**Kick-off: cinema-camera FPV octocopter**

Film crews want to follow cars and riders with their own 6K cinema camera, flown by hand through a pilot's video link. We will build an eight-rotor aircraft for them, 150 a year.

**What it carries**
- Payload 2 kg. The usual camera, power pack, adapter and zoom weigh 1.84 kg. The body is 103 mm wide, 97 long and 96 high. The lens is 86 mm across and reaches 109 mm ahead of the body.
- The camera's base has a 1/4-20 and a 3/8-16 socket, 19 mm apart.
- The zoom sees 100° across. No propeller may enter the picture.
- The pilot's camera is 20 mm wide with M2 side threads. Its transmitter is 44 x 38 x 14.5 mm, gives off 8 W and feeds two SMA antennas.

**Flight**
- Crews own six-cell packs: 22.2 V, 5,000 mAh, 148 x 42 x 47 mm, 750 g.
- Flight time 0.08 h (4.8 minutes) at about 1,000 W.
- Thrust in bursts: at least 2.5 times the weight with full payload.
- It must be able to land after losing any one drive.

**Size**
- Take-off mass at most 5.5 kg with full payload.
- Within 600 x 600 mm in plan, propellers turning and leads included.
- At least 30 mm between any turning part and flat ground.

**Use**
- Both cameras tilt upward by hand, 0 to 35°. The cinema camera must hold its angle in a 3 g pull-up.
- Rotor vibration must not show in the footage.
- Dry weather, dust, up to 40 °C.
- The pilot can stop all drives by radio, and the pack can be isolated by hand.
- A crew can replace a propeller, motor or arm on location with hand tools and a soldering iron.

The designer's answer:

**What the load asks of each rotor**

I size for 5 kg, which is my estimate with the full 2 kg payload. Hover then takes 0.63 kgf from each of eight rotors. A 3 g pull-up takes 5 x 3 x 9.81 / 8 = 18 N each, or 37 N at each corner if the rotors sit in pairs. If one drive of a pair stops, its partner must carry a quarter of the weight, 1.25 kgf.

**Eight rotors that leave room for a lens**

A flat ring of eight 203 mm propellers needs a radius of 203 / (2 sin 22.5°) = 265 mm. Even with touching tips it measures 693 mm across. Six-inch propellers fit into 600 mm but leave about 33 mm between tips, and the lens needs 86 mm.

So I stack the rotors in four coaxial pairs. The lower rotor works in the upper one's wash, which costs efficiency, but only four arms are needed and the front stays open. The motors stand 332 mm apart in front and 284 mm behind. With the rear spacing in front, the discs would come within 40.5 mm of the centreline and cut into the camera's body, which is 103 mm wide. As laid out they stay 64 mm away. At zero tilt the lens ends 8 mm behind the discs' front edge. Even from the lens's rear end they begin 54° off its axis, against the picture's 50°, and they drop below its view as it tilts up.

**Arms that rise instead of long legs**

On flat arms, the lower shafts would end 25 mm below the ground line. Legs about 55 mm longer would cure that, but they would stand out below the body and catch on landing. I raise the arm tips 61 mm instead and keep four 12 mm rubber feet. The lowest turning part, the shaft end, is then 36 mm up.

Each arm is 10 mm thick and stands on edge. The span is hollowed to 2.4 mm walls and closed by a bonded cover. At its upper bend it is only 12 mm deep: 37 N x 90 mm over a section modulus of 204 mm³ gives 16 MPa. The 7 mm tongue at the tip, taken alone, sees about 16 MPa at its corner reliefs. In lasting vibration 6061-T6 bears about 95 MPa. The arm is slimmer sideways, so an 8 x 3 mm brace ties the front and rear tips on each side.

**Aluminium plates round a 20 mm bay**

Carbon laminate would be lighter, at about 1.6 g/cm³ against 2.7. I choose 6061-T6 because this frame needs threads in the arms' edges, clinched nuts in the top plate and a heat path from the speed controllers. The mass limit allows it.

Two 3 mm plates stand 20 mm apart on six standoffs. That bay takes the 14.5 mm transmitter and all boards. Each arm's tabs sit in slots of both plates, and two M4 screws beside the arm clamp it. Windows in the plates let air through.

**Motors and propellers**

Each motor is built round a bought 28 x 12 mm stator with 12 slots. The winding gives 0.0087 N m/A, so 16 A lasting makes 0.14 N m and 45 A peak makes 0.39 N m. I estimate that the propeller takes the lasting torque at 11,200 rpm and lifts 0.84 kgf there. The partner of a stopped drive needs 0.14 x 1.25 / 0.84 = 0.21 N m. That is well under the peak but above the lasting torque, so the aircraft must land promptly.

The bell runs on two 685 bearings. Its steel ring is 1.4 mm thick. At an estimated 1.07 T in the gap it carries 1.07 x 2.5 x 13 / (1.4 x 17.7) = 1.4 T, short of saturation.

**Power and leads**

The ideal power for 5 kg on four 203 mm discs is about 610 W. At 60% overall efficiency that is 1,000 W, or 45 A. Using 80% of the pack gives 5 x 0.8 / 45 = 0.089 h.

With every drive at its lasting torque, the pack gives 8 x 8.5 = 68 A, and the plug is rated at 110 A. Bursts are limited to 240 A against the plug's 300 A peak. Power grows with thrust to the 1.5, so the burst lifts 6.7 x (240 / 68)^(2/3) = 15.5 kgf. The pack sags, though: the 12.5 kgf asked for needs about 3.8 kW, so it must still give 16 V at 240 A.

Two four-channel speed controllers lie in the tail, with gap pads leading their heat into the bottom plate. Motor leads run along the arms in braid under three ties. The battery lies on the tail, behind the camera, to balance it. Its stop sets its front 46 mm behind the tilt's pivot. With 26 mm, the camera at full tilt would overhang the cells by 11 mm and clear them by only 2.5 mm. As built, about 9 mm remains, and the camera would have to drop about 14 mm to touch them. The deck's rear side plates meet the screw heads below after 3 mm.

**A quiet deck and a tilt that holds**

The camera mount stands on a 3 mm deck with six silicone dampers. Each has a thick ring below the deck and a thin one above. The screw tightens on a 13 mm metal sleeve, so the squeeze is always 14%, whatever the torque.

At zero tilt the camera's mass lies almost over the front pair. In plain compression each damper gives about 45 N/mm, so 2 kg on two of them bounces at about 34 Hz. The rotors turn at about 160 Hz in hover. The rings cannot bulge freely, which raises the first figure.

For the tilt I considered a geared or servo head, but the angle is set by hand before take-off. Four M4 screws clamp the camera plate's blocks to slotted side plates, and the front slots are arcs of 101 mm about the rear screws. In a 3 g pull-up the camera's moment is about 7.2 N m, or 36 N at each front screw. An M4 at 1.5 N m clamps with about 1.9 kN and holds some 280 N by friction.

**Processes for 150 a year**

- Plates and arms are routed from sheet, with reliefs where square tabs enter.
- Motor bases, bell caps, rings and shafts are turned; bases and caps are then milled.
- Guards, holders and spacers are printed in nylon powder, with 0.25 mm of play so that they never hold the plates off the arms.
- Propellers, 600 of each hand, are injection-moulded in glass-filled nylon and reamed.
- The thick damper rings are pressed in a mould. The thin ones are cut from sheet on a die.

**Assembly and service**

Motors are built and balanced first, then clamped to the arms. Boards, arms and wiring go onto the bottom plate. A keeper screw from below holds each arm until the top plate is on. Braces, deck, camera and battery follow, then the propellers, and the battery is plugged in last.

A propeller needs one nut. For an arm or motor, the battery, camera plate, deck and top plate come off first, because the leads are soldered inside the bay.

**Check against the brief**

- Payload 2 kg: met for the tilt clamps and arms by the sums above; deck and dampers to be load-tested.
- Camera sockets: met, with a reducing bush in the larger one.
- Propellers out of the picture: met, 54° against 50°.
- Pilot's camera, transmitter and antennas: met for fit (20 mm between the brackets, a 44.5 x 38.5 mm hood, two SMA jacks). How the 8 W leave at 40 °C has to be worked out.
- Crews' packs: met for size, 148 x 42 x 47 mm as drawn; the buyer must say whether they carry the QS8 plug.
- Flight time: 0.089 h estimated against 0.08; to be tested.
- Burst thrust: about 3 times the weight estimated before the pack sags, against 2.5; to be tested.
- Loss of one drive: enough torque for a prompt landing; how long the winding bears 24 A is still to be calculated, and control to be tested.
- Mass: my first estimate was 4.1 kg, but the aluminium pieces and wire bring it to 4.8 kg, and 5 kg with full payload. Under 5.5 kg; to be weighed.
- Plan size: met, 535 mm wide and about 540 mm long with the power leads' loop, against 600.
- Ground clearance: met, 36 mm against 30.
- Tilt: met, 0 to 39° for the cinema camera and 0 to 40° for the pilot's, against 35°.
- Holding at 3 g: met by calculation, 36 N against 280 N.
- Vibration in the footage: to be tested.
- Dust and 40 °C: to be tested. The bay is open for cooling, so dust reaches the boards, which need a protective coating that isn't specified yet.
- Stop and isolation: met, by the arming switch and the battery plug.
- Field repair: met for propellers. Arms and motors also need new cable ties and threadlocker, and are slow to change; a trial on location must show that a crew manages it.

Weak spots, which all stay open. The battery plug's holder must be added before release (the model doesn't have it yet):
- The aircraft is nose-heavy. Its centre of mass lies about 6 mm ahead of the rotors' centre at 17.5° of tilt and further ahead at zero. Sliding the battery 15 mm aft from its stop recovers about 2 mm. The front drives' load at zero tilt needs its own sum.
- At full tilt the camera still leans over the battery, and a hard landing that drove it into the cells could start a fire. A drop test at full tilt must show that the 9 mm between them is enough. If not, the front slots must end at 35°.
- The battery plug hangs on its leads near the rear propellers and must be dressed inboard at each change. One slip could drop the aircraft, so the tail needs a fixed holder for the plug, placed so that no slack in the leads can reach a disc. This need is missed. The holder's place has to be worked out with the leads of the crews' own packs, and so has its footing. The top plate's narrow tail, to which the leads are tied, is too weak: an estimated 50 N of push, 100 mm behind its first 7 x 3 mm waist, would make 50 x 100 / 10.5 = 476 MPa and bend it.
- There is no main fuse, because a blown one would drop the aircraft. A short would burn on, so the leads need a guard against chafing, yet to be designed.

design.py (build123d, millimetres) builds the pieces and their assembly, and ends with product, the parts list, where each made piece names the folder of its shop programs. Its other words: bodies: what moves as one, the first standing still; joins: how the copies of a body hold; joints: a tree, each at 0 in the pose drawn; holds_by: the pair that keeps a setting, or hand, or load; stops: copies that meet at the end of a range; order: each copy with the way it comes from, and how far; show: about six seconds of the product at work; yearly: how many are made in a year; spec: the ratings, loads, sizes and flows of such a product; drives: what moves each axis; tools: tool points with their payload; balances: it walks, flies, swims or balances; harnesses: wires and cables with their ends, holds and runs, cut to length. Part 1 of 3:

FILE: design.py
"""Cinema-camera FPV octocopter: four upswept arms, eight coaxial rotors, a damped deck with a tilting camera plate.

The nose points to -y and +x is the aircraft's left.
"""

from functools import cache
from math import atan2, cos, degrees, radians, sin

from build123d import *


# Screw holes
M2_HOLE, M3_HOLE, M4_HOLE = 2.2, 3.2, 4.2
M3_HEAD, M3_SINK = 6.72, 6.9  # ISO 10642 M3 and its 90 degree seat
PRESS_NUT_HOLE = 4.2
PLAY, ROOT_PLAY = 0.1, 0.05  # each side of a tab in its slot
PRINT_PLAY = 0.25  # each side of a printed piece, and under its height, so that the plates clamp the arms
RELIEF, ARM_RELIEF, NUT_RELIEF = 1.4, 1.8, 0.65  # radii of the cutter's reliefs in square corners

# Body
PLATE, BAY = 3, 20
LANDING_PAD_D, LANDING_PAD_H = 12, 12  # they keep the arm screws 3 and the T antenna 5 off the ground
LANDING_PADS = [(0, -82), (46, -12), (-46, -12), (0, 154)]
Z_BELLY = LANDING_PAD_H
Z_FLOOR = Z_BELLY + PLATE
Z_ROOF = Z_FLOOR + BAY
Z_TOP = Z_ROOF + PLATE
BODY_HALF, TAIL_HALF, TAIL_END = 62, 28, 163
LEAD_TIE_Y = (178, 232)  # the waists of the tongue to which the power leads are tied
STANDOFF_D, STANDOFF_THREAD = 6, 7
NOSE_POST, SIDE_POST, TAIL_POST = (17, -91.5), (55.5, 8.5), (20, 157)  # side and tail standoffs

# Arms: s runs out along an arm from where the two of one side would meet, h up from the bay's floor
APEX_X, APEX_Y = 18, -12
ARM_LENGTH, ARM_THICK, ARM_SWEEP = 193, 10, 40
ROOT_START, ROOT_CLAMP, CLAMP_OFFSET, ROOT_HOLE = 20, 42, 7.3, 12
TAB_FROM, TAB_TO, TAB_HIGH = 27, 37, 2.8
KEEPER_S, KEEPER_THREAD = 47, 7.5  # an M3 screw from below holds each arm while the top plate is off
HOLLOW_FROM, HOLLOW_TO, ARM_WALL, ARM_WEB, COVER, COVER_LAND, HOLLOW_CORNER = 56, 164, 2.4, 1.2, 1.21, 1.2, 3.5
TIP_H, TONGUE = 71, 7
TIP_HALF, TIP_LIP = 24.5, 2
TIP_SCREW = (20.5, 7.5)  # 5 from the bell, so that a socket passes
BRACE_EAR, BRACE_WIDE, BRACE_EYE = 21, 8, 9
TIES = [(77, 43, 68), (94, 59, 30), (152, 71, 0)]  # s, h and the arm's slope there
TIE_WIDE, TIE_THICK, BUNDLE = 2.5, 0.8, 5.6
LOWER_LEADS = [(7.9, 1.5), (7.9, 1), (2, -2.8)]  # at each tie, aside and above the arm's belly: they climb onto its side, clear of the propeller

# Motor 2812, from its mounting face
MOTOR_HOLES = 19  # between opposite M3 holes
FOOT_D, FOOT_H, SCALLOP_AT, SCALLOP_R = 26.4, 3.5, 14.5, 6.2
SHOULDER_D, COLUMN_D, COLUMN_TOP, LAND_D = 15, 13, 20.5, 9.6
BEARING_BORE, BEARING_D, BEARING_W, BEARING_RACE, BALL_CIRCLE, BALL = 5, 11, 5, 6.9, 7.8, 1.6  # 685
BEARING_Z = (3.5, COLUMN_TOP - BEARING_W)
BEARING_SEAT = BEARING_D - 0.01  # N7
STATOR_D, STATOR_H, STATOR_Z, TEETH, TOOTH = 28, 12, 8, 12, 1.9
POLES, AIR_GAP, MAGNET_H, MAGNET_W, MAGNET_SEAT, FINGER = 14, 0.25, 13, 5, 5.1, 2
MAGNET_TOP = STATOR_Z + (STATOR_H + MAGNET_H) / 2
FINGER_Z = MAGNET_TOP - FINGER
BELL_D, RING_BORE, RING_Z, RIM_Z, RIM_TOP, RIM_BEVEL = 33.5, 30.7, 5.5, 23.2, 25.4, 0.6
SPIGOT_Z, SPIGOT_BORE, SEAT_Z, SEAT_D, CAP_BOSS = 21.3, 29, 27, 13, 10
SPOKES, SPOKE, VENT_FROM, VENT_TO, VENT_CORNER = 6, 1.6, 7, 14.4, 1.4
SHAFT_FOOT, SHAFT_TOP, SHAFT_SEAT, COLLAR_D, THREAD_FROM, SHAFT_TAPPED = 2.7, 43.3, 5.5, 6.8, 33, 6
JOURNAL = BEARING_BORE - 0.01  # g6, ground
GLUE, PRESS, LEAD_IN = 0.04, 0.03, 0.3
LEAD_END, LEAD_Z = 27, 2.8

# Propeller, 8 inch with three blades: radius, leading edge (y, z), trailing edge (y, z), thickness
BLADE = [(6.5, (5, 2), (-5.3, -2.2), 3.6), (12, (6.5, 3.2), (-6.5, -2.9), 3.2), (17, (8.8, 4.8), (-8, -4), 2.9), (23, (10.8, 6.3), (-9.2, -5.7), 2.6),
         (31, (11.6, 6.9), (-9.8, -6.5), 2.4), (45, (11.7, 5.1), (-9.6, -5.4), 2.1), (60, (11.2, 2.5), (-8.4, -4.2), 1.8), (75, (9.4, 0.7), (-6.8, -3.5), 1.5),
         (88, (7.4, -0.6), (-5.1, -3.2), 1.3), (96, (6, -1.3), (-4.1, -3.1), 1.2), (100, (4.4, -1.7), (-3.5, -3.1), 1.1), (101.5, (2.4, -2.1), (-3, -3), 1.0)]
BLADES, EDGE_LAND, CAMBER = 3, 0.6, 0.055
HUB_D, HUB_H, HUB_BORE = 18, 7.5, 5.02  # reamed for an M5 shaft
PROP_WASHER_D, PROP_WASHER_BORE, PROP_WASHER_H, PROP_WASHER_BEVEL = 13.6, 5.1, 1.6, 0.8

# Deck and dampers
DAMPERS = [(27.5, -102), (54.5, -21), (42.5, 44.5)]
GROMMET_D, THICK_GROMMET, THIN_GROMMET, GROMMET_NECK = 15, 8, 2, 9
SLEEVE_D, SLEEVE_H = 5.5, THICK_GROMMET + PLATE + THIN_GROMMET  # the screw tightens on this sleeve, which sets the squeeze
THICK_FREE, THIN_FREE = 9.2, 2.4  # of Shore A 15 silicone, before the screws squeeze them by 14%
DAMPER_WASHER_D, DAMPER_WASHER_H, DECK_EAR = 17, 1.9, 9
Z_DECK = Z_TOP + THICK_GROMMET
Z_DECK_MID = Z_DECK + PLATE / 2
DECK_HALF, DECK_FRONT = 52.5, -94

# Tilt mount
TILT, TILT_MOST = 17.5, 39
PIVOT_Y, PIVOT_Z, TILT_RADIUS = 10, Z_DECK + 10, 101
FIN, FIN_FOOT, FIN_GROOVE = 4, Z_DECK - 3, 1
FIN_SCREW_Y = (-79.5, PIVOT_Y)
FIN_NUT_X, NUT_POCKET = 48.2, (3.2, 5.7)  # ISO 4032 M3, held by its flats
REAR_SLOT = (3.6, 20)  # degrees of arc, for raising the camera
BLOCK_WIDE, BLOCK_LONG, BLOCK_TOP, BLOCK_ROUND, BLOCK_SCREW = 11, 14, 3.5, 4.5, 8.5
CAMERA_PLATE, CAMERA_PAD = 4, 2
CAMERA_SCREWS, CAMERA_SLOT, CAMERA_SLIDE = (-106, -87), 6.6, 9  # 1/4-20 UNC; from here the camera slides forward only
TRIPOD_D, TRIPOD_PITCH, TRIPOD_DEEP = (6.35, 9.525), (1.27, 1.588), 7  # its sockets, 1/4-20 and 3/8-16 UNC to ISO 1222

# Cinema camera, from the front edge of its base
CAMERA_FRONT, CAMERA_W, CAMERA_L, CAMERA_H, CAMERA_POD = -131, 95, 97, 96, 4
LENS_AXIS, MOUNT_Y, ADAPTER_L = 47.5, 2, 23
CAMERA_STRAP_Y, CAMERA_STRAP_W, CAMERA_WEBBING = 60, 16, 0.9

# Pilot camera
PILOT_Y, PILOT_W, PILOT_TILT, PILOT_MOST, PILOT_LOCK = -114, 20, 9, 40, 4.5
CHEEK, CHEEK_R, CHEEK_SLOT, BRACKET_BLOCK, BRACKET_END = 2.5, 7.5, 2.4, 7, 19.4

# Battery
BATTERY, BATTERY_Y, BATTERY_PAD, CELLS = (42, 148, 47), 130, 3, 6  # far enough aft for the camera at full tilt to clear the cells by 9
STRAP_Y, STRAP_W, WEBBING, STRAP_SLOT = (86, 142), 20, 1.2, 3.2
BATTERY_STOP, STOP_PEG_X, STOP_PEG_D = (30, 5, 8), 10, 4
PLUG_AT, PLUG_WAY, PLUG_SIZE, PLUG_HALF, PLUG_ENTERS = (38, 264, Z_TOP + 22), (-0.15, 0.55, -0.82), (25, 12), 20, 14  # QS8

# Electronics
VOLTS, FULL_VOLTS = 22.2, 25.2
RATED_AMPS, PEAK_AMPS, TORQUE_PER_AMP = 16, 45, 0.0087  # in a motor's winding, at 1100 rpm/V
RATED_DUTY = 0.53  # the propeller takes the rated torque at 11,200 rpm, where the eight lift 1.4 times the weight
DRAW_AMPS, PHASE_AMPS = round(RATED_DUTY * RATED_AMPS, 1), round(RATED_AMPS * (2 / 3) ** 0.5)  # a motor at its rating: from the battery, and rms in each lead
BOARD, BOARD_CORNER, BOARD_HOLE, BOARD_LIFT, BOARD_CAP = 1.6, 3, 4, 4.5, 1.5
FC_SIZE, FC_PITCH, FC_Y = (38, 38), (30.5, 30.5), APEX_Y  # the 30.5 mm stack pattern
FC_SOCKET_X, FC_SOCKET_OUT = 6, 15.7
USB_X, USB_Y, USB_TAB, USB_WINDOW = 33, -2, 11, (13, 11)  # on the flight controller; the guard's window passes a micro-B plug of 11 x 8.5
ESC_SIZE, ESC_PITCH, ESC_Y = (48, 64), (40, 44), (50, 120)
ESC_SOCKET_Y, PHASE_X, PHASE_PITCH, PHASE_HOLE, POWER_PAD, POWER_HOLE = -28.5, 22.1, 5.8, 1.5, (10.2, 28.5), 3.6
FET_X, THERMAL_PAD = 17, (7, 34, 4)
CAPACITOR_D, CAPACITOR_L, CAPACITOR_PITCH, CAPACITOR_Y, CAPACITOR_LEAD, CAPACITOR_AXIS = 10, 20, 5, 19, 0.8, 6.8
SADDLE, SADDLE_Y = (9, 7, 4.5), 0.5
VIDEO, VIDEO_Y, VIDEO_SOCKET_H, HOLDER_WALL, HOLDER_PEG = (38, 44, 14.5), -64.5, 10.5, 1.5, (23, -70)
RECEIVER, RECEIVER_AT = (18, 16, 3.5), (-39, -12.5)

# Antennas
SMA_X, SMA_H, SMA_RISE, SMA_D, SMA_HOLE, SMA_SEAT = 58, 9.5, 32, 6.35, 6.5, 2  # SMA bulkhead, 1/4-36 UNS
STALKS = [[(46.5, 0, 25.5), (71.5, 0, 41), (86, 0, 55), (96, 0, 67)], [(46.5, 0, 25.5), (75, -3, 36), (103, -9, 44), (119, -11.5, 57)]]  # left and right, from the SMA seat
HEAD_WAYS = [(0.55, 0.25, 0.8), (0.5, 0, 0.87)]
DIPOLE_Y, DIPOLE_HALF, DIPOLE_D, DIPOLE_LEAD_SLOT = -95.5, 79, 6, (-24, -34)
WHIP_AT, WHIP_RISE, WHIP_L, WHIP_SCREW = (-27, 112, Z_TOP + 13), 34, 116.5, (-29, 124)
WHIP_FOOT = 2.4


# ---------------------------------------------------------------- outlines

def rounded(corners):
    """A flat outline through corners (x, y) or (x, y, radius)."""
    with BuildSketch() as outline:
        with BuildLine():
            FilletPolyline([c[:2] for c in corners], radius=[c[2] if len(c) == 3 else 0 for c in corners], close=True)
        make_face()
    return outline.sketch


def both_sides(half):
    """The corners of one side, followed by their mirror images."""
    return [*half, *((-c[0], *c[1:]) for c in reversed(half))]


def pairs(*points):
    """Each point on the left, then on the right."""
    return [(side * x, y) for x, y in points for side in (1, -1)]


def relieved(length, width):
    """A slot for a square tab, with a cutter's relief in each corner."""
    with BuildSketch() as slot:
        Rectangle(length, width)
        with GridLocations(length - 1.3 * RELIEF, width - 1.3 * RELIEF, 2, 2):
            Circle(RELIEF)
    return slot.sketch


def arc_slot(centre, radius, start, sweep, width):
    with BuildLine() as path:
        CenterArc(centre, radius, start, sweep)
    with BuildSketch() as slot:
        SlotArc(path.edges()[0], width)
    return slot.sketch


def section(corners):
    """The half section (radius, height) of a round piece."""
    return Plane.XZ * rounded(corners)


def polar(radius, angle):
    return radius * cos(radians(angle)), radius * sin(radians(angle))


UP = (Align.CENTER, Align.CENTER, Align.MIN)
DOWN = (Align.CENTER, Align.CENTER, Align.MAX)
FLIP = Rot(X=180)

# ---------------------------------------------------------------- places

CORNERS = ["front left", "rear left", "rear right", "front right"]
ARM_SIDE = [1, 1, -1, -1]
ARM_ANGLE = [-ARM_SWEEP, 90 - ARM_SWEEP, 90 + ARM_SWEEP, 180 + ARM_SWEEP]
WIRE_SIDE = [-1, 1, -1, 1]  # the face of each arm along which its leads enter the body; the brace leaves on the other
ARMS = [Pos(side * APEX_X, APEX_Y, Z_FLOOR) * Rot(Z=angle) for side, angle in zip(ARM_SIDE, ARM_ANGLE)]
TIPS = [arm * Pos(ARM_LENGTH, 0, TIP_H) for arm in ARMS]
TIP_FACE = TONGUE / 2 + PLATE
ROOT_SCREWS = [tuple((arm * Pos(ROOT_CLAMP, side * CLAMP_OFFSET)).position)[:2] for arm in ARMS for side in (1, -1)]
KEEPERS = [tuple((arm * Pos(KEEPER_S, 0)).position)[:2] for arm in ARMS]
TIP_SCREWS = [(a * TIP_SCREW[0], b * TIP_SCREW[1]) for a in (1, -1) for b in (1, -1)]
EARS = [tip * Pos(0, -side * BRACE_EAR) for tip, side in zip(TIPS, WIRE_SIDE)]
BRACE_LENGTH = (EARS[1].position - EARS[0].position).length
POSTS = pairs(NOSE_POST, SIDE_POST, TAIL_POST)

ROTORS = [f"{corner} {level}" for corner in CORNERS for level in ("upper", "lower")]
MOTORS = [tip * turn * Pos(0, 0, TIP_FACE) for tip in TIPS for turn in (Rot(), FLIP)]
SENSE = [1, -1, -1, 1, 1, -1, -1, 1]  # 1: anticlockwise from above
BLADE_ANGLE = [40, 94, 12, 38, 16, 42, 103, 118]
MOTOR_SCREWS = [polar(MOTOR_HOLES / 2, 45 + 90 * k) for k in range(4)]

CRADLE = Pos(0, PIVOT_Y, PIVOT_Z) * Rot(X=-TILT)
BLOCK_X = DECK_HALF - BLOCK_WIDE / 2
BLOCK_SCREWS = pairs((BLOCK_X, BLOCK_SCREW - TILT_RADIUS), (BLOCK_X, -BLOCK_SCREW))
CAMERA = CRADLE * Pos(0, CAMERA_FRONT, BLOCK_TOP + CAMERA_PLATE + CAMERA_PAD)
ADAPTER = CAMERA * Pos(0, MOUNT_Y, LENS_AXIS) * Rot(X=90)
LENS = ADAPTER * Pos(0, 0, ADAPTER_L)
Z_PILOT = Z_FLOOR + BAY / 2
PILOT = Pos(0, PILOT_Y, Z_PILOT) * Rot(X=-PILOT_TILT)
BRACKET_SCREW = BRACKET_END - BRACKET_BLOCK / 2
BRACKET_SCREWS = pairs((PILOT_W / 2 + BRACKET_BLOCK / 2, PILOT_Y + BRACKET_SCREW))
Z_BOARD = Z_FLOOR + BOARD_LIFT
BOARD_SCREWS = [p for y, (across, along) in zip((FC_Y, *ESC_Y), (FC_PITCH, ESC_PITCH, ESC_PITCH)) for p in pairs((across / 2, y - along / 2), (across / 2, y + along / 2))]
SMA_FEET = [Rot(Z=turn) * Pos(SMA_X, 0, Z_FLOOR + SMA_H) for turn in (0, 180)]
SMAS = [foot * Rot(Y=90 - SMA_RISE) for foot in SMA_FEET]
PACK = Pos(0, BATTERY_Y, Z_TOP + BATTERY_PAD)
STOP_Y = BATTERY_Y - BATTERY[1] / 2 - BATTERY_STOP[1] / 2
PLUG = Plane(PLUG_AT, x_dir=Vector(0.8, 0.6, 0).cross(Vector(PLUG_WAY)), z_dir=PLUG_WAY).location
WHIP = Pos(WHIP_AT) * Rot(X=WHIP_RISE - 90)
DIPOLE = Pos(0, DIPOLE_Y, Z_BELLY - DIPOLE_D / 2)


# ---------------------------------------------------------------- frame

def tab_slots():
    with BuildSketch() as slots:
        with Locations([arm * Pos((TAB_FROM + TAB_TO) / 2, 0, -Z_FLOOR) for arm in ARMS]):
            add(relieved(TAB_TO - TAB_FROM + 2 * ROOT_PLAY, ARM_THICK + 2 * ROOT_PLAY))
    return slots.sketch


def body_plate(outline):
    """What both body plates share: standoff holes, arm screw holes and the slots for the arms' tabs. The bay lies on +z."""
    with BuildPart() as plate:
        with BuildSketch():
            add(outline)
            with Locations(POSTS):
                Circle(M3_HOLE / 2, mode=Mode.SUBTRACT)
            with Locations(ROOT_SCREWS):
                Circle(M4_HOLE / 2, mode=Mode.SUBTRACT)
        extrude(amount=PLATE)
        extrude(tab_slots(), PLATE, mode=Mode.SUBTRACT)
        chamfer(plate.edges(Select.LAST).group_by(Axis.Z)[-1], LEAD_IN)
    return plate.part


def make_bottom_plate():
    with BuildSketch() as outline:
        add(rounded(both_sides([(17, -103, 5), (23, -97, 5), (23, -79.5, 10), (BODY_HALF, -40.5, 5), (BODY_HALF, 19, 5),
                                (TAIL_HALF - 1, 56, 25), (TAIL_HALF - 1, TAIL_END, 8)])))
        with Locations(BOARD_SCREWS + BRACKET_SCREWS + KEEPERS + pairs(HOLDER_PEG)):
            Circle(M3_HOLE / 2, mode=Mode.SUBTRACT)
        with Locations([(0, y) for y in ESC_Y]):  # cooling windows
            RectangleRounded(22, 50, 5, mode=Mode.SUBTRACT)
        with Locations((0, VIDEO_Y + 5)):
            RectangleRounded(24, 26, 5, mode=Mode.SUBTRACT)
        with Locations((0, FC_Y)):  # under the flight controller's button and lamp
            add(rounded(both_sides([(9, -21, 4), (9, -9, 4), (26, -9, 4), (26, 9, 4), (9, 9, 4), (9, 21, 4)])), mode=Mode.SUBTRACT)
        with Locations((0, DIPOLE_Y + DIPOLE_D / 2 + 1), (0, DIPOLE_Y - DIPOLE_D / 2 - 1)):  # for the antenna's tie
            Circle(M3_HOLE / 2, mode=Mode.SUBTRACT)
        with Locations(DIPOLE_LEAD_SLOT):  # for its lead
            SlotOverall(14, 5, rotation=90, mode=Mode.SUBTRACT)
    return body_plate(outline.sketch)


def make_top_plate():
    """It lies on its back."""
    tongue = [corner for y in LEAD_TIE_Y for corner in ((5.5, y - 4, 2), (3.5, y, 2), (5.5, y + 4, 1))]
    with BuildSketch() as outline:
        add(rounded(both_sides([(11.5, -95, 4), (11.5, -111, 7), (36.5, -111, 9), (36.5, -96, 9), (25, -83, 8), (BODY_HALF, -40.5, 5), (BODY_HALF, 19, 5),
                                (43.4, 34.6, 2.5), (53, 46, 7.5), (TAIL_HALF, 67, 25), (TAIL_HALF, TAIL_END, 8), (8, TAIL_END, 3), *tongue])))
        with Locations(Pos(-WHIP_SCREW[0], WHIP_SCREW[1]) * Rot(Z=180)):  # an ear for the whip's holder
            add(rounded([(3, -9), (1, -9), (1, -5, 2), (-5, -5, 3.5), (-5, 5, 3.5), (1, 5, 2), (1, 9), (3, 9)][::-1]))
            Circle(M3_HOLE / 2, mode=Mode.SUBTRACT)
        with Locations(pairs(*DAMPERS)):
            Circle(PRESS_NUT_HOLE / 2, mode=Mode.SUBTRACT)
        with Locations(pairs((STOP_PEG_X, STOP_Y))):
            Circle(STOP_PEG_D / 2, mode=Mode.SUBTRACT)
        with Locations(pairs(*((BATTERY[0] / 2 + STRAP_SLOT / 2, y) for y in STRAP_Y))):  # the straps draw tight round their inner edges
            RectangleRounded(STRAP_SLOT, STRAP_W + 3, 1.5, mode=Mode.SUBTRACT)
        for y, wide, long in ((VIDEO_Y, 30, 36), (FC_Y, 46, 42), (33, 26, 26), (114, 26, 30)):  # windows, clear of the battery's stop and straps
            with Locations((0, y)):
                RectangleRounded(wide, long, 6, mode=Mode.SUBTRACT)
    return body_plate(outline.sketch)


def make_standoff():
    with BuildPart() as standoff:
        Cylinder(STANDOFF_D / 2, BAY, align=UP)
        chamfer(standoff.edges().filter_by(GeomType.CIRCLE), LEAD_IN)
        Cylinder(1.25, BAY, align=UP, mode=Mode.SUBTRACT)
        with Locations((0, 0, 0), (0, 0, BAY - STANDOFF_THREAD)):
            Cylinder(1.5, STANDOFF_THREAD, align=UP, mode=Mode.SUBTRACT)  # M3
    return standoff.part


ARM_BELLY = [(81.5, 0, 21), (83.5, 40, 16), (101, 57, 30), (140, TIP_H - TIP_FACE, 100)]
ARM_BACK = [(135, TIP_H + TIP_FACE, 120), (88, 65.5, 70), (65.5, 47, 29), (64, BAY - 2, 4.5)]


@cache
def arm_outline():
    """The root bears on the plates on both sides of its tabs."""
    shoulder, lip, end = ARM_LENGTH - TIP_HALF - PLAY, ARM_LENGTH + TIP_HALF - TIP_LIP + PLAY, ARM_LENGTH + TIP_HALF + 0.5
    low, high, under, over = TIP_H - TIP_FACE, TIP_H + TIP_FACE, TIP_H - TONGUE / 2, TIP_H + TONGUE / 2
    bite = 0.65 * ARM_RELIEF
    tab = [(ROOT_START, 0, 0.5), (TAB_FROM, 0, 0), (TAB_FROM, -TAB_HIGH, 0.3), (TAB_TO, -TAB_HIGH, 0.3), (TAB_TO, 0, 0)]
    with BuildSketch() as outline:
        add(rounded([*tab, *ARM_BELLY,
                     (shoulder, low), (shoulder, under), (lip, under), (lip, low), (end, low, 1), (end, high, 1), (lip, high), (lip, over), (shoulder, over), (shoulder, high),
                     *ARM_BACK, (55, BAY - 2, 3), (52, BAY, 3), *((s, BAY - h, r) for s, h, r in reversed(tab))]))
        with Locations([(s, h) for s in (TAB_FROM - bite, TAB_TO + bite) for h in (-bite, BAY + bite)] + [(s, h) for s in (shoulder + bite, lip - bite) for h in (under - bite, over + bite)]):
            Circle(ARM_RELIEF, mode=Mode.SUBTRACT)
        with Locations(((TAB_FROM + TAB_TO) / 2, BAY / 2)):
            Circle(ROOT_HOLE / 2, mode=Mode.SUBTRACT)
    return outline.sketch


def arm_hollow(wall):
    """The arm's span, less a wall all round, seen from its cover."""
    r = HOLLOW_CORNER + ARM_WALL
    start, end = HOLLOW_FROM - ARM_WALL, HOLLOW_TO + ARM_WALL
    span = rounded([(start, 0, r), *ARM_BELLY, (end, TIP_H - TIP_FACE, r), (end, TIP_H + TIP_FACE, r), *ARM_BACK, (start, BAY - 2, r)])
    return mirror(offset(span, -wall), Plane.XZ)


def make_arm():
    """Root and tip are solid."""
    outline, hollow, rebate = mirror(arm_outline(), Plane.XZ), arm_hollow(ARM_WALL), arm_hollow(ARM_WALL - COVER_LAND)
    with BuildPart() as arm:
        extrude(outline, ARM_THICK, dir=(0, 0, 1))
        extrude(Pos(0, 0, ARM_WEB) * hollow, ARM_THICK, dir=(0, 0, 1), mode=Mode.SUBTRACT)
        extrude(Pos(0, 0, ARM_THICK - COVER) * rebate, COVER, dir=(0, 0, 1), mode=Mode.SUBTRACT)
        with Locations(Pos(KEEPER_S, 0, ARM_THICK / 2) * Rot(X=90)):
            Cylinder(1.25, KEEPER_THREAD + 2, align=UP, mode=Mode.SUBTRACT)
            Cylinder(1.5, KEEPER_THREAD, align=UP, mode=Mode.SUBTRACT)  # M3
    return arm.part


def make_arm_cover():
    outline = arm_hollow(ARM_WALL - COVER_LAND + PLAY)
    with BuildPart() as cover:
        extrude(outline, COVER, dir=(0, 0, 1))
    return cover.part


TIP_EDGE = both_sides([(TIP_HALF, 11.7, 4), (11.5, 10.5, 8)])
TIP_EDGE.insert(2, (0, 15, 14))


def motor_plate(ear):
    """The motor stands on z = 0. ear: 1 or -1 for the side that takes the brace, 0 for none."""
    eared = [(TIP_HALF, 10.5, 4), (-0.5, BRACE_EAR + 6, 4.5), (-14, 11.7, 8), (-TIP_HALF, 11.7, 4)]
    near, far = (eared if ear == side else TIP_EDGE for side in (1, -1))
    with BuildPart() as plate:
        with BuildSketch():
            add(rounded([*near, *((x, -y, r) for x, y, r in reversed(far))]))
            with Locations((TIP_HALF, 0)):
                Rectangle(2 * TIP_LIP, ARM_THICK + 2 * PLAY, mode=Mode.SUBTRACT)
            with Locations([(TIP_HALF - TIP_LIP, side * (ARM_THICK / 2 + PLAY - RELIEF)) for side in (1, -1)]):
                Circle(RELIEF, mode=Mode.SUBTRACT)
            with Locations(TIP_SCREWS + [(0, ear * BRACE_EAR)] * abs(ear)):
                Circle(M3_HOLE / 2, mode=Mode.SUBTRACT)
            Circle(3.5, mode=Mode.SUBTRACT)  # clears the shaft screw
        extrude(amount=PLATE)
        with Locations([(x, y, PLATE) for x, y in MOTOR_SCREWS]):
            CounterSinkHole(M3_HOLE / 2, M3_SINK / 2, counter_sink_angle=90)
    return plate.part


def make_upper_motor_plate_a():
    return motor_plate(-1)


def make_upper_motor_plate_b():
    return motor_plate(1)


def make_lower_motor_plate():
    return motor_plate(0)


def make_tip_spacer():
    """It fills the gap beside the arm's tongue, and carries no load."""
    inner = ARM_THICK / 2 + PLAY
    with BuildPart() as spacer:
        with BuildSketch():
            add(rounded([(TIP_HALF, inner), *TIP_EDGE, (-TIP_HALF, inner)]))
            with Locations(pairs(TIP_SCREW)):
                Circle(M3_HOLE / 2, mode=Mode.SUBTRACT)
            with Locations((0, 9)):
                SlotOverall(12, 4.6, mode=Mode.SUBTRACT)
        extrude(amount=TONGUE - PRINT_PLAY)
    return spacer.part


def make_brace():
    with BuildPart() as brace:
        with BuildSketch() as outline:
            Rectangle(BRACE_LENGTH, BRACE_WIDE)
            with GridLocations(BRACE_LENGTH, 0, 2, 1):
                Circle(BRACE_EYE / 2)
            fillet([v for v in outline.vertices() if abs(abs(v.Y) - BRACE_WIDE / 2) < 0.01], 10)
            with GridLocations(BRACE_LENGTH, 0, 2, 1):
                Circle(M3_HOLE / 2, mode=Mode.SUBTRACT)
        extrude(amount=PLATE)
    return brace.part


def side_guard():
    """It stands on the side standoff; the arms at its two ends keep it from turning."""
    seat = Pos(SMA_X, 0, SMA_H) * Rot(Y=90 - SMA_RISE)
    with BuildPart() as guard:
        with BuildSketch():
            add(rounded([(58.5, -39), (60.5, -40.5), (60.5, 18.5, 4), (54.8, 23.3), (53.5, 21.8), (58.5, 17.6, 2)]))
            with Locations(SIDE_POST):
                Circle(4.8)
        extrude(amount=BAY - PRINT_PLAY)
        with Locations(seat):
            Cylinder(6.8, 4, align=DOWN)
            Cylinder(5.4, 10, align=UP, mode=Mode.SUBTRACT)
            Cylinder(SMA_HOLE / 2, 10, mode=Mode.SUBTRACT)
        with BuildSketch(Plane(seat).offset(-SMA_SEAT)):  # keeps the jack from turning
            RegularPolygon(4 + PRINT_PLAY, 6, major_radius=False)
        extrude(amount=-8, mode=Mode.SUBTRACT)
        with Locations(SIDE_POST):
            Cylinder(STANDOFF_D / 2 + PRINT_PLAY, BAY, align=UP, mode=Mode.SUBTRACT)
    return guard.part


def make_left_side_guard():
    with BuildPart() as guard:
        add(side_guard())
        with BuildSketch(Plane.YZ.offset(USB_X)):  # in line with the USB socket
            with Locations((FC_Y + USB_Y, BOARD_LIFT + BOARD + 1.4)):
                RectangleRounded(*USB_WINDOW, 1.5)
        extrude(amount=BODY_HALF - USB_X, mode=Mode.SUBTRACT)
    return guard.part


def make_right_side_guard():
    with BuildPart() as guard:
        mirror(side_guard(), Plane.YZ)
    return guard.part


def make_nose_holder():
    """A hood over the video unit, pegged to the bottom plate and trapped by the top plate; its front wall keeps spray out."""
    wide, long, high = VIDEO[0] + 2 * PRINT_PLAY, VIDEO[1] + 2 * PRINT_PLAY, VIDEO[2] + PRINT_PLAY
    with BuildPart() as holder:
        with BuildSketch():
            RectangleRounded(wide + 2 * HOLDER_WALL, long + 2 * HOLDER_WALL, 3)
        extrude(amount=BAY - PRINT_PLAY)
        with Locations(pairs((HOLDER_PEG[0], HOLDER_PEG[1] - VIDEO_Y))):
            Cylinder(3, 3, align=UP)
            Cylinder(M3_HOLE / 2 - PRINT_PLAY, 2.5, align=DOWN)
        with BuildSketch(Plane.XY, Plane.XY.offset(high + HOLDER_WALL)):
            RectangleRounded(wide, long, 1.5)
        extrude(amount=high, mode=Mode.SUBTRACT)
        with BuildSketch():
            RectangleRounded(wide - 10, long - 10, 4)
        extrude(amount=BAY, mode=Mode.SUBTRACT)
        with Locations((0, long / 2, 0)):  # for the plugs
            Box(wide - 4, 6, high, align=UP, mode=Mode.SUBTRACT)
        with Locations((0, -long / 2, 0)):  # for the camera's cable
            Box(12, 12, high + 3, align=UP, mode=Mode.SUBTRACT)
        with BuildSketch(Plane.YZ):  # cooling slots
            with Locations([(y, 9) for y in (-14, -7, 0, 7, 14)]):
                SlotOverall(9, 3, rotation=90)
        extrude(amount=wide, both=True, mode=Mode.SUBTRACT)
    return holder.part


def make_whip_holder():
    """Its screw stands at the origin."""
    x, y, z = Vector(WHIP_AT) - Vector(*WHIP_SCREW, Z_TOP)
    with BuildPart() as holder:
        with BuildSketch():
            add(rounded([(5.5, y - 6, 2), (5.5, 5), (-3.3, 5, 3), (-3.3, y - 6, 1)]))
        extrude(amount=WHIP_FOOT)
        with BuildSketch(Plane.YZ.offset(x)):
            Polygon((y - 6, 0), (y + 6, 0), (y + 6, z + 2), (y - 6, z - 5), align=None)
        extrude(amount=2.5, both=True)
        with Locations((4.7, 0, 0)):  # a wall between the screw's head and the battery
            Box(1.6, 10, 6, align=UP)
        with Locations((-TAIL_HALF - WHIP_SCREW[0] - PRINT_PLAY - 1, y - 1, 0)):  # a lip over the plate's edge
            Box(2, 8, 2.5, align=DOWN)
        with Locations(Pos(x, y, z) * Rot(X=WHIP_RISE - 90)):
            Cylinder(3.6, 14)
            Cylinder(2 + PLAY / 2, 40, mode=Mode.SUBTRACT)  # the whip's soft sleeve takes up the print's scatter
        Hole(1.5 + PRINT_PLAY)
    return holder.part


def make_pilot_bracket():
    """x runs aft from the camera's pivot, z outward from the camera's side. Turned over, it serves the other side."""
    block = BRACKET_END - BRACKET_BLOCK
    with BuildPart() as bracket:
        with BuildSketch():
            add(rounded([(0, -CHEEK_R), (6, -CHEEK_R, 6), (block - 2, -BAY / 2, 3), (BRACKET_END, -BAY / 2), (BRACKET_END, BAY / 2), (block - 2, BAY / 2, 3), (6, CHEEK_R, 6), (0, CHEEK_R)]))
            Circle(CHEEK_R)
            Circle(M2_HOLE / 2, mode=Mode.SUBTRACT)
            for side in (1, -1):
                add(arc_slot((0, 0), PILOT_LOCK, side * 92.5, side * (PILOT_MOST - 5), CHEEK_SLOT), mode=Mode.SUBTRACT)
        extrude(amount=CHEEK)
        with Locations((BRACKET_SCREW, 0, BRACKET_BLOCK / 2)):
            Box(BRACKET_BLOCK, BAY, BRACKET_BLOCK)
            Cylinder(1.25, BAY, rotation=(90, 0, 0), mode=Mode.SUBTRACT)
            with GridLocations(0, BAY - STANDOFF_THREAD, 1, 2):
                Cylinder(1.5, STANDOFF_THREAD, rotation=(90, 0, 0), mode=Mode.SUBTRACT)  # M3
    return bracket.part


# ---------------------------------------------------------------- deck and tilt mount

def deck_outline():
    edge = DECK_HALF + FIN_GROOVE
    (fx, fy), (mx, my), (rx, ry) = DAMPERS
    ear = DECK_EAR - 0.1
    with BuildSketch() as outline:
        add(rounded(both_sides([(fx - DECK_EAR, DECK_FRONT, 4), (fx - DECK_EAR, fy - DECK_EAR, ear), (fx + DECK_EAR, fy - DECK_EAR, ear), (fx + DECK_EAR, DECK_FRONT - 1, 6), (edge, DECK_FRONT, 1),
                                (edge, -61, 2), (48, -54, 8), (48, my - DECK_EAR, 4), (mx + DECK_EAR, my - DECK_EAR, ear), (mx + DECK_EAR, my + DECK_EAR, ear), (edge - 4, my + DECK_EAR, 2),
                                (edge - 4, -6, 2), (edge, -4, 1), (edge, 23, 2), (42, 30, 4), (rx + DECK_EAR + 4, ry + 1, ear), (rx - 1, ry + DECK_EAR + 4, ear), (24, 38, 5), (24, 28, 5)])))
        with Locations(pairs(*DAMPERS)):
            Circle(GROMMET_NECK / 2, mode=Mode.SUBTRACT)
        with Locations(pairs((21.5, -73.5), (21.5, -43.5))):
            RectangleRounded(32, 20, 5, mode=Mode.SUBTRACT)
        with Locations((0, -15), (0, 11)):
            RectangleRounded(62, 18, 5, mode=Mode.SUBTRACT)
        with Locations(pairs(*((edge - 4, y) for y in FIN_SCREW_Y))):  # for the side plates' screws
            SlotOverall(15, M3_HOLE, mode=Mode.SUBTRACT)
    return outline.sketch


def nut_pockets():
    """They cross the screws' slots. The reliefs lie in the side walls, and leave the nuts their whole seat."""
    long, wide = NUT_POCKET
    with BuildSketch() as pockets:
        with Locations(pairs(*((FIN_NUT_X - long / 2, y) for y in FIN_SCREW_Y))):
            RectangleRounded(long, wide, NUT_RELIEF)
        with Locations(pairs(*((FIN_NUT_X - NUT_RELIEF, y) for y in FIN_SCREW_Y))):
            SlotCenterToCenter(wide, 2 * NUT_RELIEF, rotation=90)
    return pockets.sketch


def make_deck():
    with BuildPart() as deck:
        with BuildSketch():
            add(deck_outline())
            add(nut_pockets(), mode=Mode.SUBTRACT)
        extrude(amount=PLATE)
    return deck.part


def make_thick_grommet():
    r, neck, top = GROMMET_D / 2, GROMMET_NECK / 2, THICK_FREE + PLATE - 1
    with BuildPart() as grommet:
        revolve(section([(SLEEVE_D / 2, 0), (r, 0, 1), (r, THICK_FREE, 1), (neck, THICK_FREE), (neck, top, 0.5), (SLEEVE_D / 2, top)]), Axis.Z)
    return grommet.part


def ring(outside, bore, high):
    with BuildPart() as disc:
        with BuildSketch():
            Circle(outside / 2)
            Circle(bore / 2, mode=Mode.SUBTRACT)
        extrude(amount=high)
    return disc.part


def make_thin_grommet():
    return ring(GROMMET_D, SLEEVE_D, THIN_FREE)


def make_damper_sleeve():
    return ring(SLEEVE_D, M3_HOLE, SLEEVE_H)


def make_damper_washer():
    return ring(DAMPER_WASHER_D, M3_HOLE, DAMPER_WASHER_H)


def front_fin_outline():
    """x runs aft and y up from the tilt pivot."""
    foot = FIN_FOOT - PIVOT_Z
    with BuildSketch() as outline:
        add(rounded([(-106, foot, 2), (-72, foot, 2), (-81.5, 20, 60), (-80, 46, 40), (-69.5, 65.5, 5.5), (-79.5, 73, 5.5), (-108, 36.5, 90)]))
        add(arc_slot((0, 0), TILT_RADIUS, 180, -TILT_MOST, M4_HOLE), mode=Mode.SUBTRACT)
        for x, y, d in ((-87.5, 5.5, 9), (-88, 20, 5)):
            with Locations((x, y)):
                Circle(d / 2, mode=Mode.SUBTRACT)
    return outline.sketch


def rear_fin_outline():
    foot = FIN_FOOT - PIVOT_Z
    with BuildSketch() as outline:
        add(rounded([(-14.5, foot, 2), (13.5, foot, 2), (9.5, 16, 80), (11.5, 39, 4.8), (1.5, 41.5, 4.8), (-11, 14, 80)]))
        Circle(M4_HOLE / 2, mode=Mode.SUBTRACT)
        add(arc_slot((TILT_RADIUS, 0), TILT_RADIUS, 180 - REAR_SLOT[0], REAR_SLOT[0] - REAR_SLOT[1], M4_HOLE), mode=Mode.SUBTRACT)
    return outline.sketch


def side_plate(outline, screw_y, side):
    """Its outer face lies on z = 0; a groove in the inner face takes the deck's edge."""
    with BuildPart() as plate:
        extrude(outline, FIN, dir=(0, 0, 1))
        with Locations((screw_y - PIVOT_Y, Z_DECK_MID - PIVOT_Z, FIN)):
            Box(50, PLATE + 2 * PLAY, FIN_GROOVE, align=DOWN, mode=Mode.SUBTRACT)
            Hole(M3_HOLE / 2)
        if side > 0:
            mirror(about=Plane.YZ, mode=Mode.REPLACE)
    return plate.part


def make_front_left_side_plate():
    return side_plate(front_fin_outline(), FIN_SCREW_Y[0], 1)


def make_front_right_side_plate():
    return side_plate(front_fin_outline(), FIN_SCREW_Y[0], -1)


def make_rear_left_side_plate():
    return side_plate(rear_fin_outline(), FIN_SCREW_Y[1], 1)


def make_rear_right_side_plate():
    return side_plate(rear_fin_outline(), FIN_SCREW_Y[1], -1)


def make_threaded_block():
    """The M4 clamp screw runs along z, the camera plate lies on +y."""
    with BuildPart() as block:
        with BuildSketch():
            add(rounded([(-BLOCK_ROUND, -BLOCK_ROUND, BLOCK_ROUND), (BLOCK_LONG, -BLOCK_ROUND, 0.5), (BLOCK_LONG, BLOCK_TOP, 0.5), (-BLOCK_ROUND, BLOCK_TOP, 0.5)]))
            Circle(2, mode=Mode.SUBTRACT)  # M4
        extrude(amount=BLOCK_WIDE / 2, both=True)
        with Locations((BLOCK_SCREW, 0)):
            Cylinder(1.5, 10, rotation=(90, 0, 0), mode=Mode.SUBTRACT)  # M3
    return block.part


def camera_windows(slot):
    """The screws' slot, and the windows under the camera."""
    front, rear = CAMERA_SCREWS[0] - CAMERA_SLIDE, CAMERA_SCREWS[1]
    with BuildSketch() as windows:
        with Locations((0, (front + rear) / 2)):
            SlotCenterToCenter(rear - front, slot, rotation=90)
        with Locations(pairs((23, -82))):
            RectangleRounded(24, 18, 5)
        with Locations((0, -54)):
            RectangleRounded(70, 28, 5)
    return windows.sketch


def make_camera_plate():
    edge = DECK_HALF - 0.2
    with BuildPart() as plate:
        with BuildSketch():
            add(rounded(both_sides([(26, -129, 14), (28, -106, 8), (edge, -105, 3), (edge, -86, 3), (44, -82, 3), (44, -34, 20), (edge, -17, 5), (edge, 3, 3), (26, 3, 10), (14, -26, 10)])))
            add(camera_windows(CAMERA_SLOT), mode=Mode.SUBTRACT)
            with Locations(pairs((33.5, -13))):
                SlotOverall(18, 13, rotation=90, mode=Mode.SUBTRACT)
        extrude(amount=CAMERA_PLATE)
        with Locations([(x, y, CAMERA_PLATE) for x, y in BLOCK_SCREWS]):
            CounterSinkHole(M3_HOLE / 2, M3_SINK / 2, counter_sink_angle=90)
    return plate.part


def make_camera_pad():
    with BuildPart() as pad:
        with BuildSketch():
            add(rounded(both_sides([(22, -124, 8), (24, -102, 5), (41, -100, 3), (41, -33, 3)])))
            add(camera_windows(8), mode=Mode.SUBTRACT)
        extrude(amount=CAMERA_PAD)
    return pad.part


def make_battery_pad():
    with BuildPart() as pad:
        with BuildSketch():
            RectangleRounded(BATTERY[0] - 2, 92, 4)
            with GridLocations(0, 42, 1, 2):
                RectangleRounded(24, 32, 5, mode=Mode.SUBTRACT)
        extrude(amount=BATTERY_PAD)
    return pad.part


def make_battery_stop():
    """Pegged to the top plate, it keeps the battery out of the tilting camera's way."""
    with BuildPart() as stop:
        Box(*BATTERY_STOP, align=UP)
        fillet(stop.edges().filter_by(Axis.Z), 1.5)
        with Locations(pairs((STOP_PEG_X, 0))):
            Cylinder(STOP_PEG_D / 2 - PLAY, PLATE - PRINT_PLAY, align=DOWN)
        chamfer(stop.edges().group_by(Axis.Z)[0], LEAD_IN)
    return stop.part


# ---------------------------------------------------------------- motor and propeller

def make_motor_base():
    column, seat, c = (COLUMN_D - GLUE) / 2, BEARING_SEAT / 2, LEAD_IN
    with BuildPart() as base:
        revolve(section([(seat + c, 0), (FOOT_D / 2, 0), (FOOT_D / 2, FOOT_H - c), (FOOT_D / 2 - c, FOOT_H), (SHOULDER_D / 2, FOOT_H), (SHOULDER_D / 2, STATOR_Z), (column, STATOR_Z),
                         (column, COLUMN_TOP - c), (column - c, COLUMN_TOP), (seat + c, COLUMN_TOP), (seat, COLUMN_TOP - c), (seat, BEARING_Z[1]), (LAND_D / 2, BEARING_Z[1]),
                         (LAND_D / 2, BEARING_Z[0] + BEARING_W), (seat, BEARING_Z[0] + BEARING_W), (seat, c)]), Axis.Z)
        with PolarLocations(SCALLOP_AT, 4):
            Cylinder(SCALLOP_R, FOOT_H, align=UP, mode=Mode.SUBTRACT)
        with Locations(MOTOR_SCREWS):
            Cylinder(1.5, FOOT_H, align=UP, mode=Mode.SUBTRACT)  # M3
    return base.part


def make_stator_stack():
    with BuildPart() as stack:
        with BuildSketch():
            Circle(STATOR_D / 2)
            Circle(STATOR_D / 2 - 0.9, mode=Mode.SUBTRACT)
            with PolarLocations(STATOR_D / 2, TEETH, 180 / TEETH):
                Rectangle(4, 1.6, mode=Mode.SUBTRACT)
            with PolarLocations(10.5, TEETH):
                Rectangle(6, TOOTH)
            Circle(8)
            Circle(COLUMN_D / 2, mode=Mode.SUBTRACT)
        extrude(amount=STATOR_H)
        chamfer(stack.edges().filter_by(GeomType.CIRCLE).filter_by(lambda e: abs(e.radius - COLUMN_D / 2) < 0.01), LEAD_IN)
    return stack.part


def make_winding():
    with BuildPart() as coil:
        with BuildSketch(Plane.YZ.offset(8.3)):
            with Locations((0, STATOR_H / 2)):
                RectangleRounded(4.3, STATOR_H + 3.6, 1.8)
                Rectangle(TOOTH, STATOR_H, mode=Mode.SUBTRACT)
        extrude(amount=4.5)
    with BuildPart() as winding:
        with PolarLocations(0, TEETH):
            add(coil.part)
        with Locations((0, 0, -2.2)):  # the links from coil to coil
            add(ring(20, 17.4, 1))
    return winding.part


def make_lead_sleeve():
    """The shrink sleeve in which the three leads leave the winding."""
    with BuildPart() as sleeve:
        with BuildSketch(Plane.YZ.offset(-LEAD_END)):
            with Locations((0, LEAD_Z)):
                SlotOverall(7.6, 3.4)
        extrude(amount=LEAD_END - 10.2)
        with Locations((-11.5, 0, LEAD_Z)):
            Box(2.4, 4, STATOR_Z - 1.8 - LEAD_Z, align=UP)
    return sleeve.part


def vent():
    """One window of the bell cap, between two spokes."""
    with BuildSketch() as window:
        Circle(VENT_TO)
        Circle(VENT_FROM, mode=Mode.SUBTRACT)
        start = SPOKE / 2 / sin(radians(180 / SPOKES))
        x, y = polar(BELL_D, 180 / SPOKES)
        Polygon((-start, 0), (-start - x, y), (-start - x, -y), align=None, mode=Mode.INTERSECT)
        fillet(window.vertices(), VENT_CORNER)
    return window.sketch

def make_bell_cap():
    bore, spigot, c = SHAFT_SEAT / 2, (RING_BORE - GLUE) / 2, LEAD_IN
    with BuildPart() as cap:
        revolve(section([(bore + c, SPIGOT_Z), (CAP_BOSS / 2, SPIGOT_Z), (CAP_BOSS / 2, RIM_Z), (SPIGOT_BORE / 2, RIM_Z), (SPIGOT_BORE / 2, FINGER_Z), (spigot - c, FINGER_Z), (spigot, FINGER_Z + c),
                         (spigot, RIM_Z), (BELL_D / 2, RIM_Z), (BELL_D / 2, RIM_TOP - RIM_BEVEL), (BELL_D / 2 - RIM_BEVEL, RIM_TOP), (SEAT_D / 2, RIM_TOP), (SEAT_D / 2, SEAT_Z), (bore, SEAT_Z), (bore, SPIGOT_Z + c)]), Axis.Z)
        with BuildSketch(Plane.XY.offset(RIM_Z)):
            with PolarLocations(0, SPOKES):
                add(vent())
        extrude(amount=RIM_TOP - RIM_Z, mode=Mode.SUBTRACT)
        with BuildSketch(Plane.XY.offset(FINGER_Z)):  # the magnets' seats; the fingers between them set the pole pitch
            with PolarLocations(SPIGOT_BORE / 2, POLES):
                Rectangle(3, MAGNET_SEAT)
        extrude(amount=FINGER, mode=Mode.SUBTRACT)
    return cap.part


def make_flux_ring():
    with BuildPart() as flux_ring:
        revolve(section([(RING_BORE / 2, RING_Z), (BELL_D / 2, RING_Z), (BELL_D / 2, RIM_Z), (RING_BORE / 2 + LEAD_IN, RIM_Z), (RING_BORE / 2, RIM_Z - LEAD_IN)]), Axis.Z)
    return flux_ring.part


def make_magnet():
    with BuildPart() as magnet:
        with BuildSketch(Plane.XY.offset(MAGNET_TOP)):
            Circle(RING_BORE / 2 - GLUE)
            Circle(STATOR_D / 2 + AIR_GAP, mode=Mode.SUBTRACT)
            Rectangle(BELL_D, MAGNET_W, align=(Align.MIN, Align.CENTER), mode=Mode.INTERSECT)
        extrude(amount=-MAGNET_H)
    return magnet.part


def make_motor_shaft():
    journal, seat, tapped, c = JOURNAL / 2, (SHAFT_SEAT + PRESS) / 2, SHAFT_FOOT + SHAFT_TAPPED, LEAD_IN
    with BuildPart() as shaft:
        revolve(section([(1.5, SHAFT_FOOT), (journal - c, SHAFT_FOOT), (journal, SHAFT_FOOT + c), (journal, COLUMN_TOP), (COLLAR_D / 2, COLUMN_TOP), (COLLAR_D / 2, SPIGOT_Z), (seat, SPIGOT_Z),
                         (seat, SEAT_Z - 0.9), (2.5, SEAT_Z - 0.2), (2.5, SHAFT_TOP - 0.5), (2, SHAFT_TOP), (0, SHAFT_TOP),  # M5
                         (0, tapped + 2.75), (1.25, tapped + 2), (1.25, tapped), (1.5, tapped)]), Axis.Z)  # M3
    return shaft.part


def blade_curve(radius, leading, trailing, thick, face):
    """The control points of a blade's back (face = 1), mean line (0) or belly (-1), from the leading edge."""
    chord, drop, swell = leading[0] - trailing[0], leading[1] - trailing[1], (thick - EDGE_LAND) / 2
    return [(radius, leading[0] - chord * u, leading[1] - drop * u + CAMBER * chord * arch + face * (EDGE_LAND / 2 + swell * full))
            for u, arch, full in ((0, 0, 0), (0.12, 1, 1.7), (0.55, 1.2, 0.9), (1, 0, 0))]


@cache
def make_propeller_ccw():
    with BuildPart() as blade:
        faces = []
        for station in BLADE:
            back, belly = blade_curve(*station, 1), blade_curve(*station, -1)
            faces.append(Face(Wire([Edge.make_bezier(*back), Edge.make_line(back[-1], belly[-1]), Edge.make_bezier(*belly[::-1]), Edge.make_line(belly[0], back[0])])))
        loft(faces)
    half, draft = HUB_H / 2, 0.07
    with BuildPart() as propeller:
        revolve(Rot(Z=180 / BLADES) * section([(HUB_BORE / 2, -half), (HUB_D / 2 - draft, -half), (HUB_D / 2, 0), (HUB_D / 2 - draft, half), (HUB_BORE / 2, half)]), Axis.Z)
        with PolarLocations(0, BLADES):
            add(blade.part)
        with BuildSketch(Plane.XY.offset(1), Plane.XY.offset(-half)):  # cored from both faces
            with PolarLocations(0, BLADES):
                add(arc_slot((0, 0), 5.3, -38, 76, 2))
        extrude(amount=half - 1, mode=Mode.SUBTRACT)
    return propeller.part


def make_propeller_cw():
    with BuildPart() as propeller:
        mirror(make_propeller_ccw(), Plane.XZ)
    return propeller.part


def make_propeller_washer():
    r = PROP_WASHER_D / 2
    with BuildPart() as washer:
        revolve(section([(PROP_WASHER_BORE / 2, 0), (r, 0), (r, PROP_WASHER_H - PROP_WASHER_BEVEL), (r - PROP_WASHER_BEVEL, PROP_WASHER_H), (PROP_WASHER_BORE / 2, PROP_WASHER_H)]), Axis.Z)
    return washer.part


# ---------------------------------------------------------------- boards

def board_outline(half, pitch, tab=()):
    x, y = half
    with BuildSketch() as outline:
        add(rounded([(x, -y, BOARD_CORNER), *tab, (x, y, BOARD_CORNER), (-x, y, BOARD_CORNER), (-x, -y, BOARD_CORNER)]))
        with GridLocations(*pitch, 2, 2):
            Circle(BOARD_HOLE / 2, mode=Mode.SUBTRACT)
    return outline.sketch


def flight_controller_outline():
    """A tab carries the USB socket out between the left arms' roots."""
    x, y, near, far = FC_SIZE[0] / 2, FC_SIZE[1] / 2, USB_Y - USB_TAB / 2, USB_Y + USB_TAB / 2
    return board_outline((x, y), FC_PITCH, [(x, near, 2), (USB_X, near, 0.8), (USB_X, far, 0.8), (x, far, 2)])


def speed_controller_outline():
    return board_outline((ESC_SIZE[0] / 2, ESC_SIZE[1] / 2), ESC_PITCH)


def make_flight_controller():
    with BuildPart() as board:
        extrude(flight_controller_outline(), BOARD, dir=(0, 0, 1))
    return board.part


def make_capacitor_saddle():
    """Bonded to the board and the can, it takes the capacitor's weight off its leads."""
    with BuildPart() as saddle:
        Box(*SADDLE, align=UP)
        with Locations((0, 0, CAPACITOR_AXIS)):
            Cylinder(CAPACITOR_D / 2 + GLUE, CAPACITOR_L, rotation=(90, 0, 0), mode=Mode.SUBTRACT)
    return saddle.part


def make_thermal_pad():
    """Squeezed between a row of transistors and the bottom plate."""
    with BuildPart() as pad:
        Box(*THERMAL_PAD, align=UP)
    return pad.part


def make_speed_controller():
    with BuildPart() as board:
        extrude(speed_controller_outline(), BOARD, dir=(0, 0, 1))
        with Locations(pairs((CAPACITOR_PITCH / 2, CAPACITOR_Y))):
            Hole(CAPACITOR_LEAD / 2 + PLAY)
        with GridLocations(2 * PHASE_X, PHASE_PITCH, 2, 6):
            Hole(PHASE_HOLE / 2)
        with Locations(pairs(POWER_PAD)):
            Hole(POWER_HOLE / 2)
    return board.part


# ---------------------------------------------------------------- bought: fasteners and bearings

def key_socket(key, top):
    with BuildSketch(Plane.XY.offset(top)) as socket:
        RegularPolygon(key / 2, 6, major_radius=False)
    return socket.sketch


@cache
def make_button_screw(d, length):
    """ISO 7380, or its inch sister."""
    head, high, key = {3: (5.7, 1.65, 2), 4: (7.6, 2.2, 2.5), 6.35: (11.1, 3.35, 3.97)}[d]
    with BuildPart() as screw:
        with BuildSketch(Plane.XZ):
            with BuildLine():
                Polyline((0.22 * head, high), (0, high), (0, -length), (d / 2, -length), (d / 2, 0), (head / 2, 0), (head / 2, 0.15 * high))
                RadiusArc((head / 2, 0.15 * high), (0.22 * head, high), -0.55 * head)
            make_face()
        revolve(axis=Axis.Z)
        extrude(key_socket(key, high), -0.65 * high, mode=Mode.SUBTRACT)
    return screw.part


@cache
def make_countersunk_screw(length):
    """ISO 10642 M3."""
    with BuildPart() as screw:
        revolve(section([(0, 0), (0, -length), (1.5, -length), (1.5, -1.86), (3.36, 0)]), Axis.Z)
        extrude(key_socket(2, 0), -1.3, mode=Mode.SUBTRACT)
    return screw.part


def make_pilot_screw():
    """ISO 4762 M2 x 6."""
    with BuildPart() as screw:
        Cylinder(1.9, 2, align=UP)
        Cylinder(1, 6, align=DOWN)
        extrude(key_socket(1.5, 2), -1.1, mode=Mode.SUBTRACT)
    return screw.part


@cache
def make_nut(d, locking=True):
    """ISO 10511 with its nylon insert, or ISO 4032."""
    flats, hexagon, high = {3: (5.5, 2.4, 4), 4: (7, 3.2, 5), 5: (8, 4.7, 6.2)}[d]
    with BuildPart() as nut:
        extrude(key_socket(flats, 0), hexagon)
        if locking:
            with Locations((0, 0, hexagon)):
                Cone(0.47 * flats, 0.4 * flats, high - hexagon, align=UP)
        Hole(d / 2)
    return nut.part


def make_press_nut():
    with BuildPart() as nut:
        Cylinder(3.15, 1.5, align=UP)
        Cylinder(PRESS_NUT_HOLE / 2, 0.9, align=DOWN)
        Hole(1.5)
    return nut.part


def make_bearing_outer_ring():
    with BuildPart() as outer:
        add(ring(BEARING_D, BEARING_RACE + 0.1, BEARING_W))
        chamfer(outer.edges().filter_by(GeomType.CIRCLE).group_by(SortBy.RADIUS)[-1], 0.2)
        with Locations((0, 0, 0), (0, 0, BEARING_W)):  # the shields lie below the faces
            Cylinder(LAND_D / 2, 0.6, mode=Mode.SUBTRACT)
        with Locations((0, 0, BEARING_W / 2)):  # the row of balls
            Torus(BALL_CIRCLE / 2, BALL / 2)
    return outer.part


def make_bearing_inner_ring():
    with BuildPart() as inner:
        add(ring(BEARING_RACE, BEARING_BORE, BEARING_W))
        chamfer(inner.edges().filter_by(GeomType.CIRCLE).group_by(SortBy.RADIUS)[0], 0.2)
        with Locations((0, 0, BEARING_W / 2)):
            Torus(BALL_CIRCLE / 2, BALL / 2 + 0.03, mode=Mode.SUBTRACT)
    return inner.part


def make_o_ring():
    with BuildPart() as o_ring:
        Torus(BEARING_BORE / 2 + 0.5, 0.5)
    return o_ring.part


def make_landing_pad():
    with BuildPart() as pad:
        Cone(0.42 * LANDING_PAD_D, LANDING_PAD_D / 2, LANDING_PAD_H, align=DOWN)
    return pad.part


def make_board_grommet():
    neck, top = BOARD_HOLE / 2, BOARD_LIFT + BOARD + BOARD_CAP
    with BuildPart() as grommet:
        revolve(section([(1.5, 0), (3, 0), (3, BOARD_LIFT), (neck, BOARD_LIFT), (neck, BOARD_LIFT + BOARD), (3, BOARD_LIFT + BOARD), (3, top), (1.5, top)]), Axis.Z)
    return grommet.part


# ---------------------------------------------------------------- bought: ties and straps

def band(inside, thick, wide):
    """A closed band round an outline, centred on z = 0."""
    with BuildPart() as loop:
        with BuildSketch():
            offset(inside, thick)
            add(inside, mode=Mode.SUBTRACT)
        extrude(amount=wide / 2, both=True)
    return loop.part


def cable_tie(inside, head):
    with BuildPart() as tie:
        add(band(inside, TIE_THICK, TIE_WIDE))
        with BuildSketch():
            with Locations(head):
                RectangleRounded(3.6, 3.6, 0.8)
        extrude(amount=2.2, both=True)
    return tie.part


@cache
def tie_span(k):
    """Where the arm's lower and upper edges lie from the middle of its tie."""
    s, h, slope = TIES[k]
    with BuildSketch() as strip:
        add((Pos(s, h) * Rot(Z=slope)).inverse() * arm_outline())
        Rectangle(TIE_WIDE, 26, mode=Mode.INTERSECT)
    box = strip.sketch.bounding_box()
    return box.min.Y, box.max.Y


def make_arm_tie(k):
    """Round the arm and both motors' leads."""
    low, high = tie_span(k)
    with BuildSketch() as inside:
        with Locations((0, (low + high) / 2)):
            Rectangle(ARM_THICK, high - low)
        with Locations((0, high + BUNDLE / 2), (LOWER_LEADS[k][0], low + LOWER_LEADS[k][1])):
            Circle(BUNDLE / 2 + 0.05)
        make_hull()
    return cable_tie(inside.sketch, (-ARM_THICK / 2 - 2, 0) if k else (ARM_THICK / 2 + 3.4, high - 3))


def make_brace_tie():
    return cable_tie(rounded(both_sides([(BRACE_WIDE / 2, 0), (BRACE_WIDE / 2, PLATE)])), (1, -2))


def make_dipole_tie():
    r = DIPOLE_D / 2
    return cable_tie(rounded(both_sides([(r, -r, r - 0.1), (r, r + PLATE)])), (0, r + PLATE + 2))


def make_battery_strap():
    """Round the battery and the top plate; its tail doubles back from the buckle over the top."""
    half, high, t = BATTERY[0] / 2, BATTERY[2], WEBBING
    with BuildPart() as strap:
        add(band(rounded(both_sides([(half, -BATTERY_PAD - PLATE, 0.5), (half, high, 2)])), t, STRAP_W))
        with BuildSketch():
            add(rounded([(half + t - 0.2, 34), (half + t + 2, 34), (half + t + 2, high + t + 2, 6), (-6, high + t + 2), (-6, high + t - 0.2), (half + t - 0.2, high + t - 0.2, 3)]))
            add(rounded([(half + t - 0.2, 14), (half + t + 1.6, 14), (half + t + 2, 28), (half + t - 0.2, 28)]))
        extrude(amount=STRAP_W / 2, both=True)
        with Locations((-6, high + t + 0.9, 0)):
            Cylinder(STRAP_W / 2 - 0.1, 2.2, rotation=(90, 0, 0))
    return strap.part
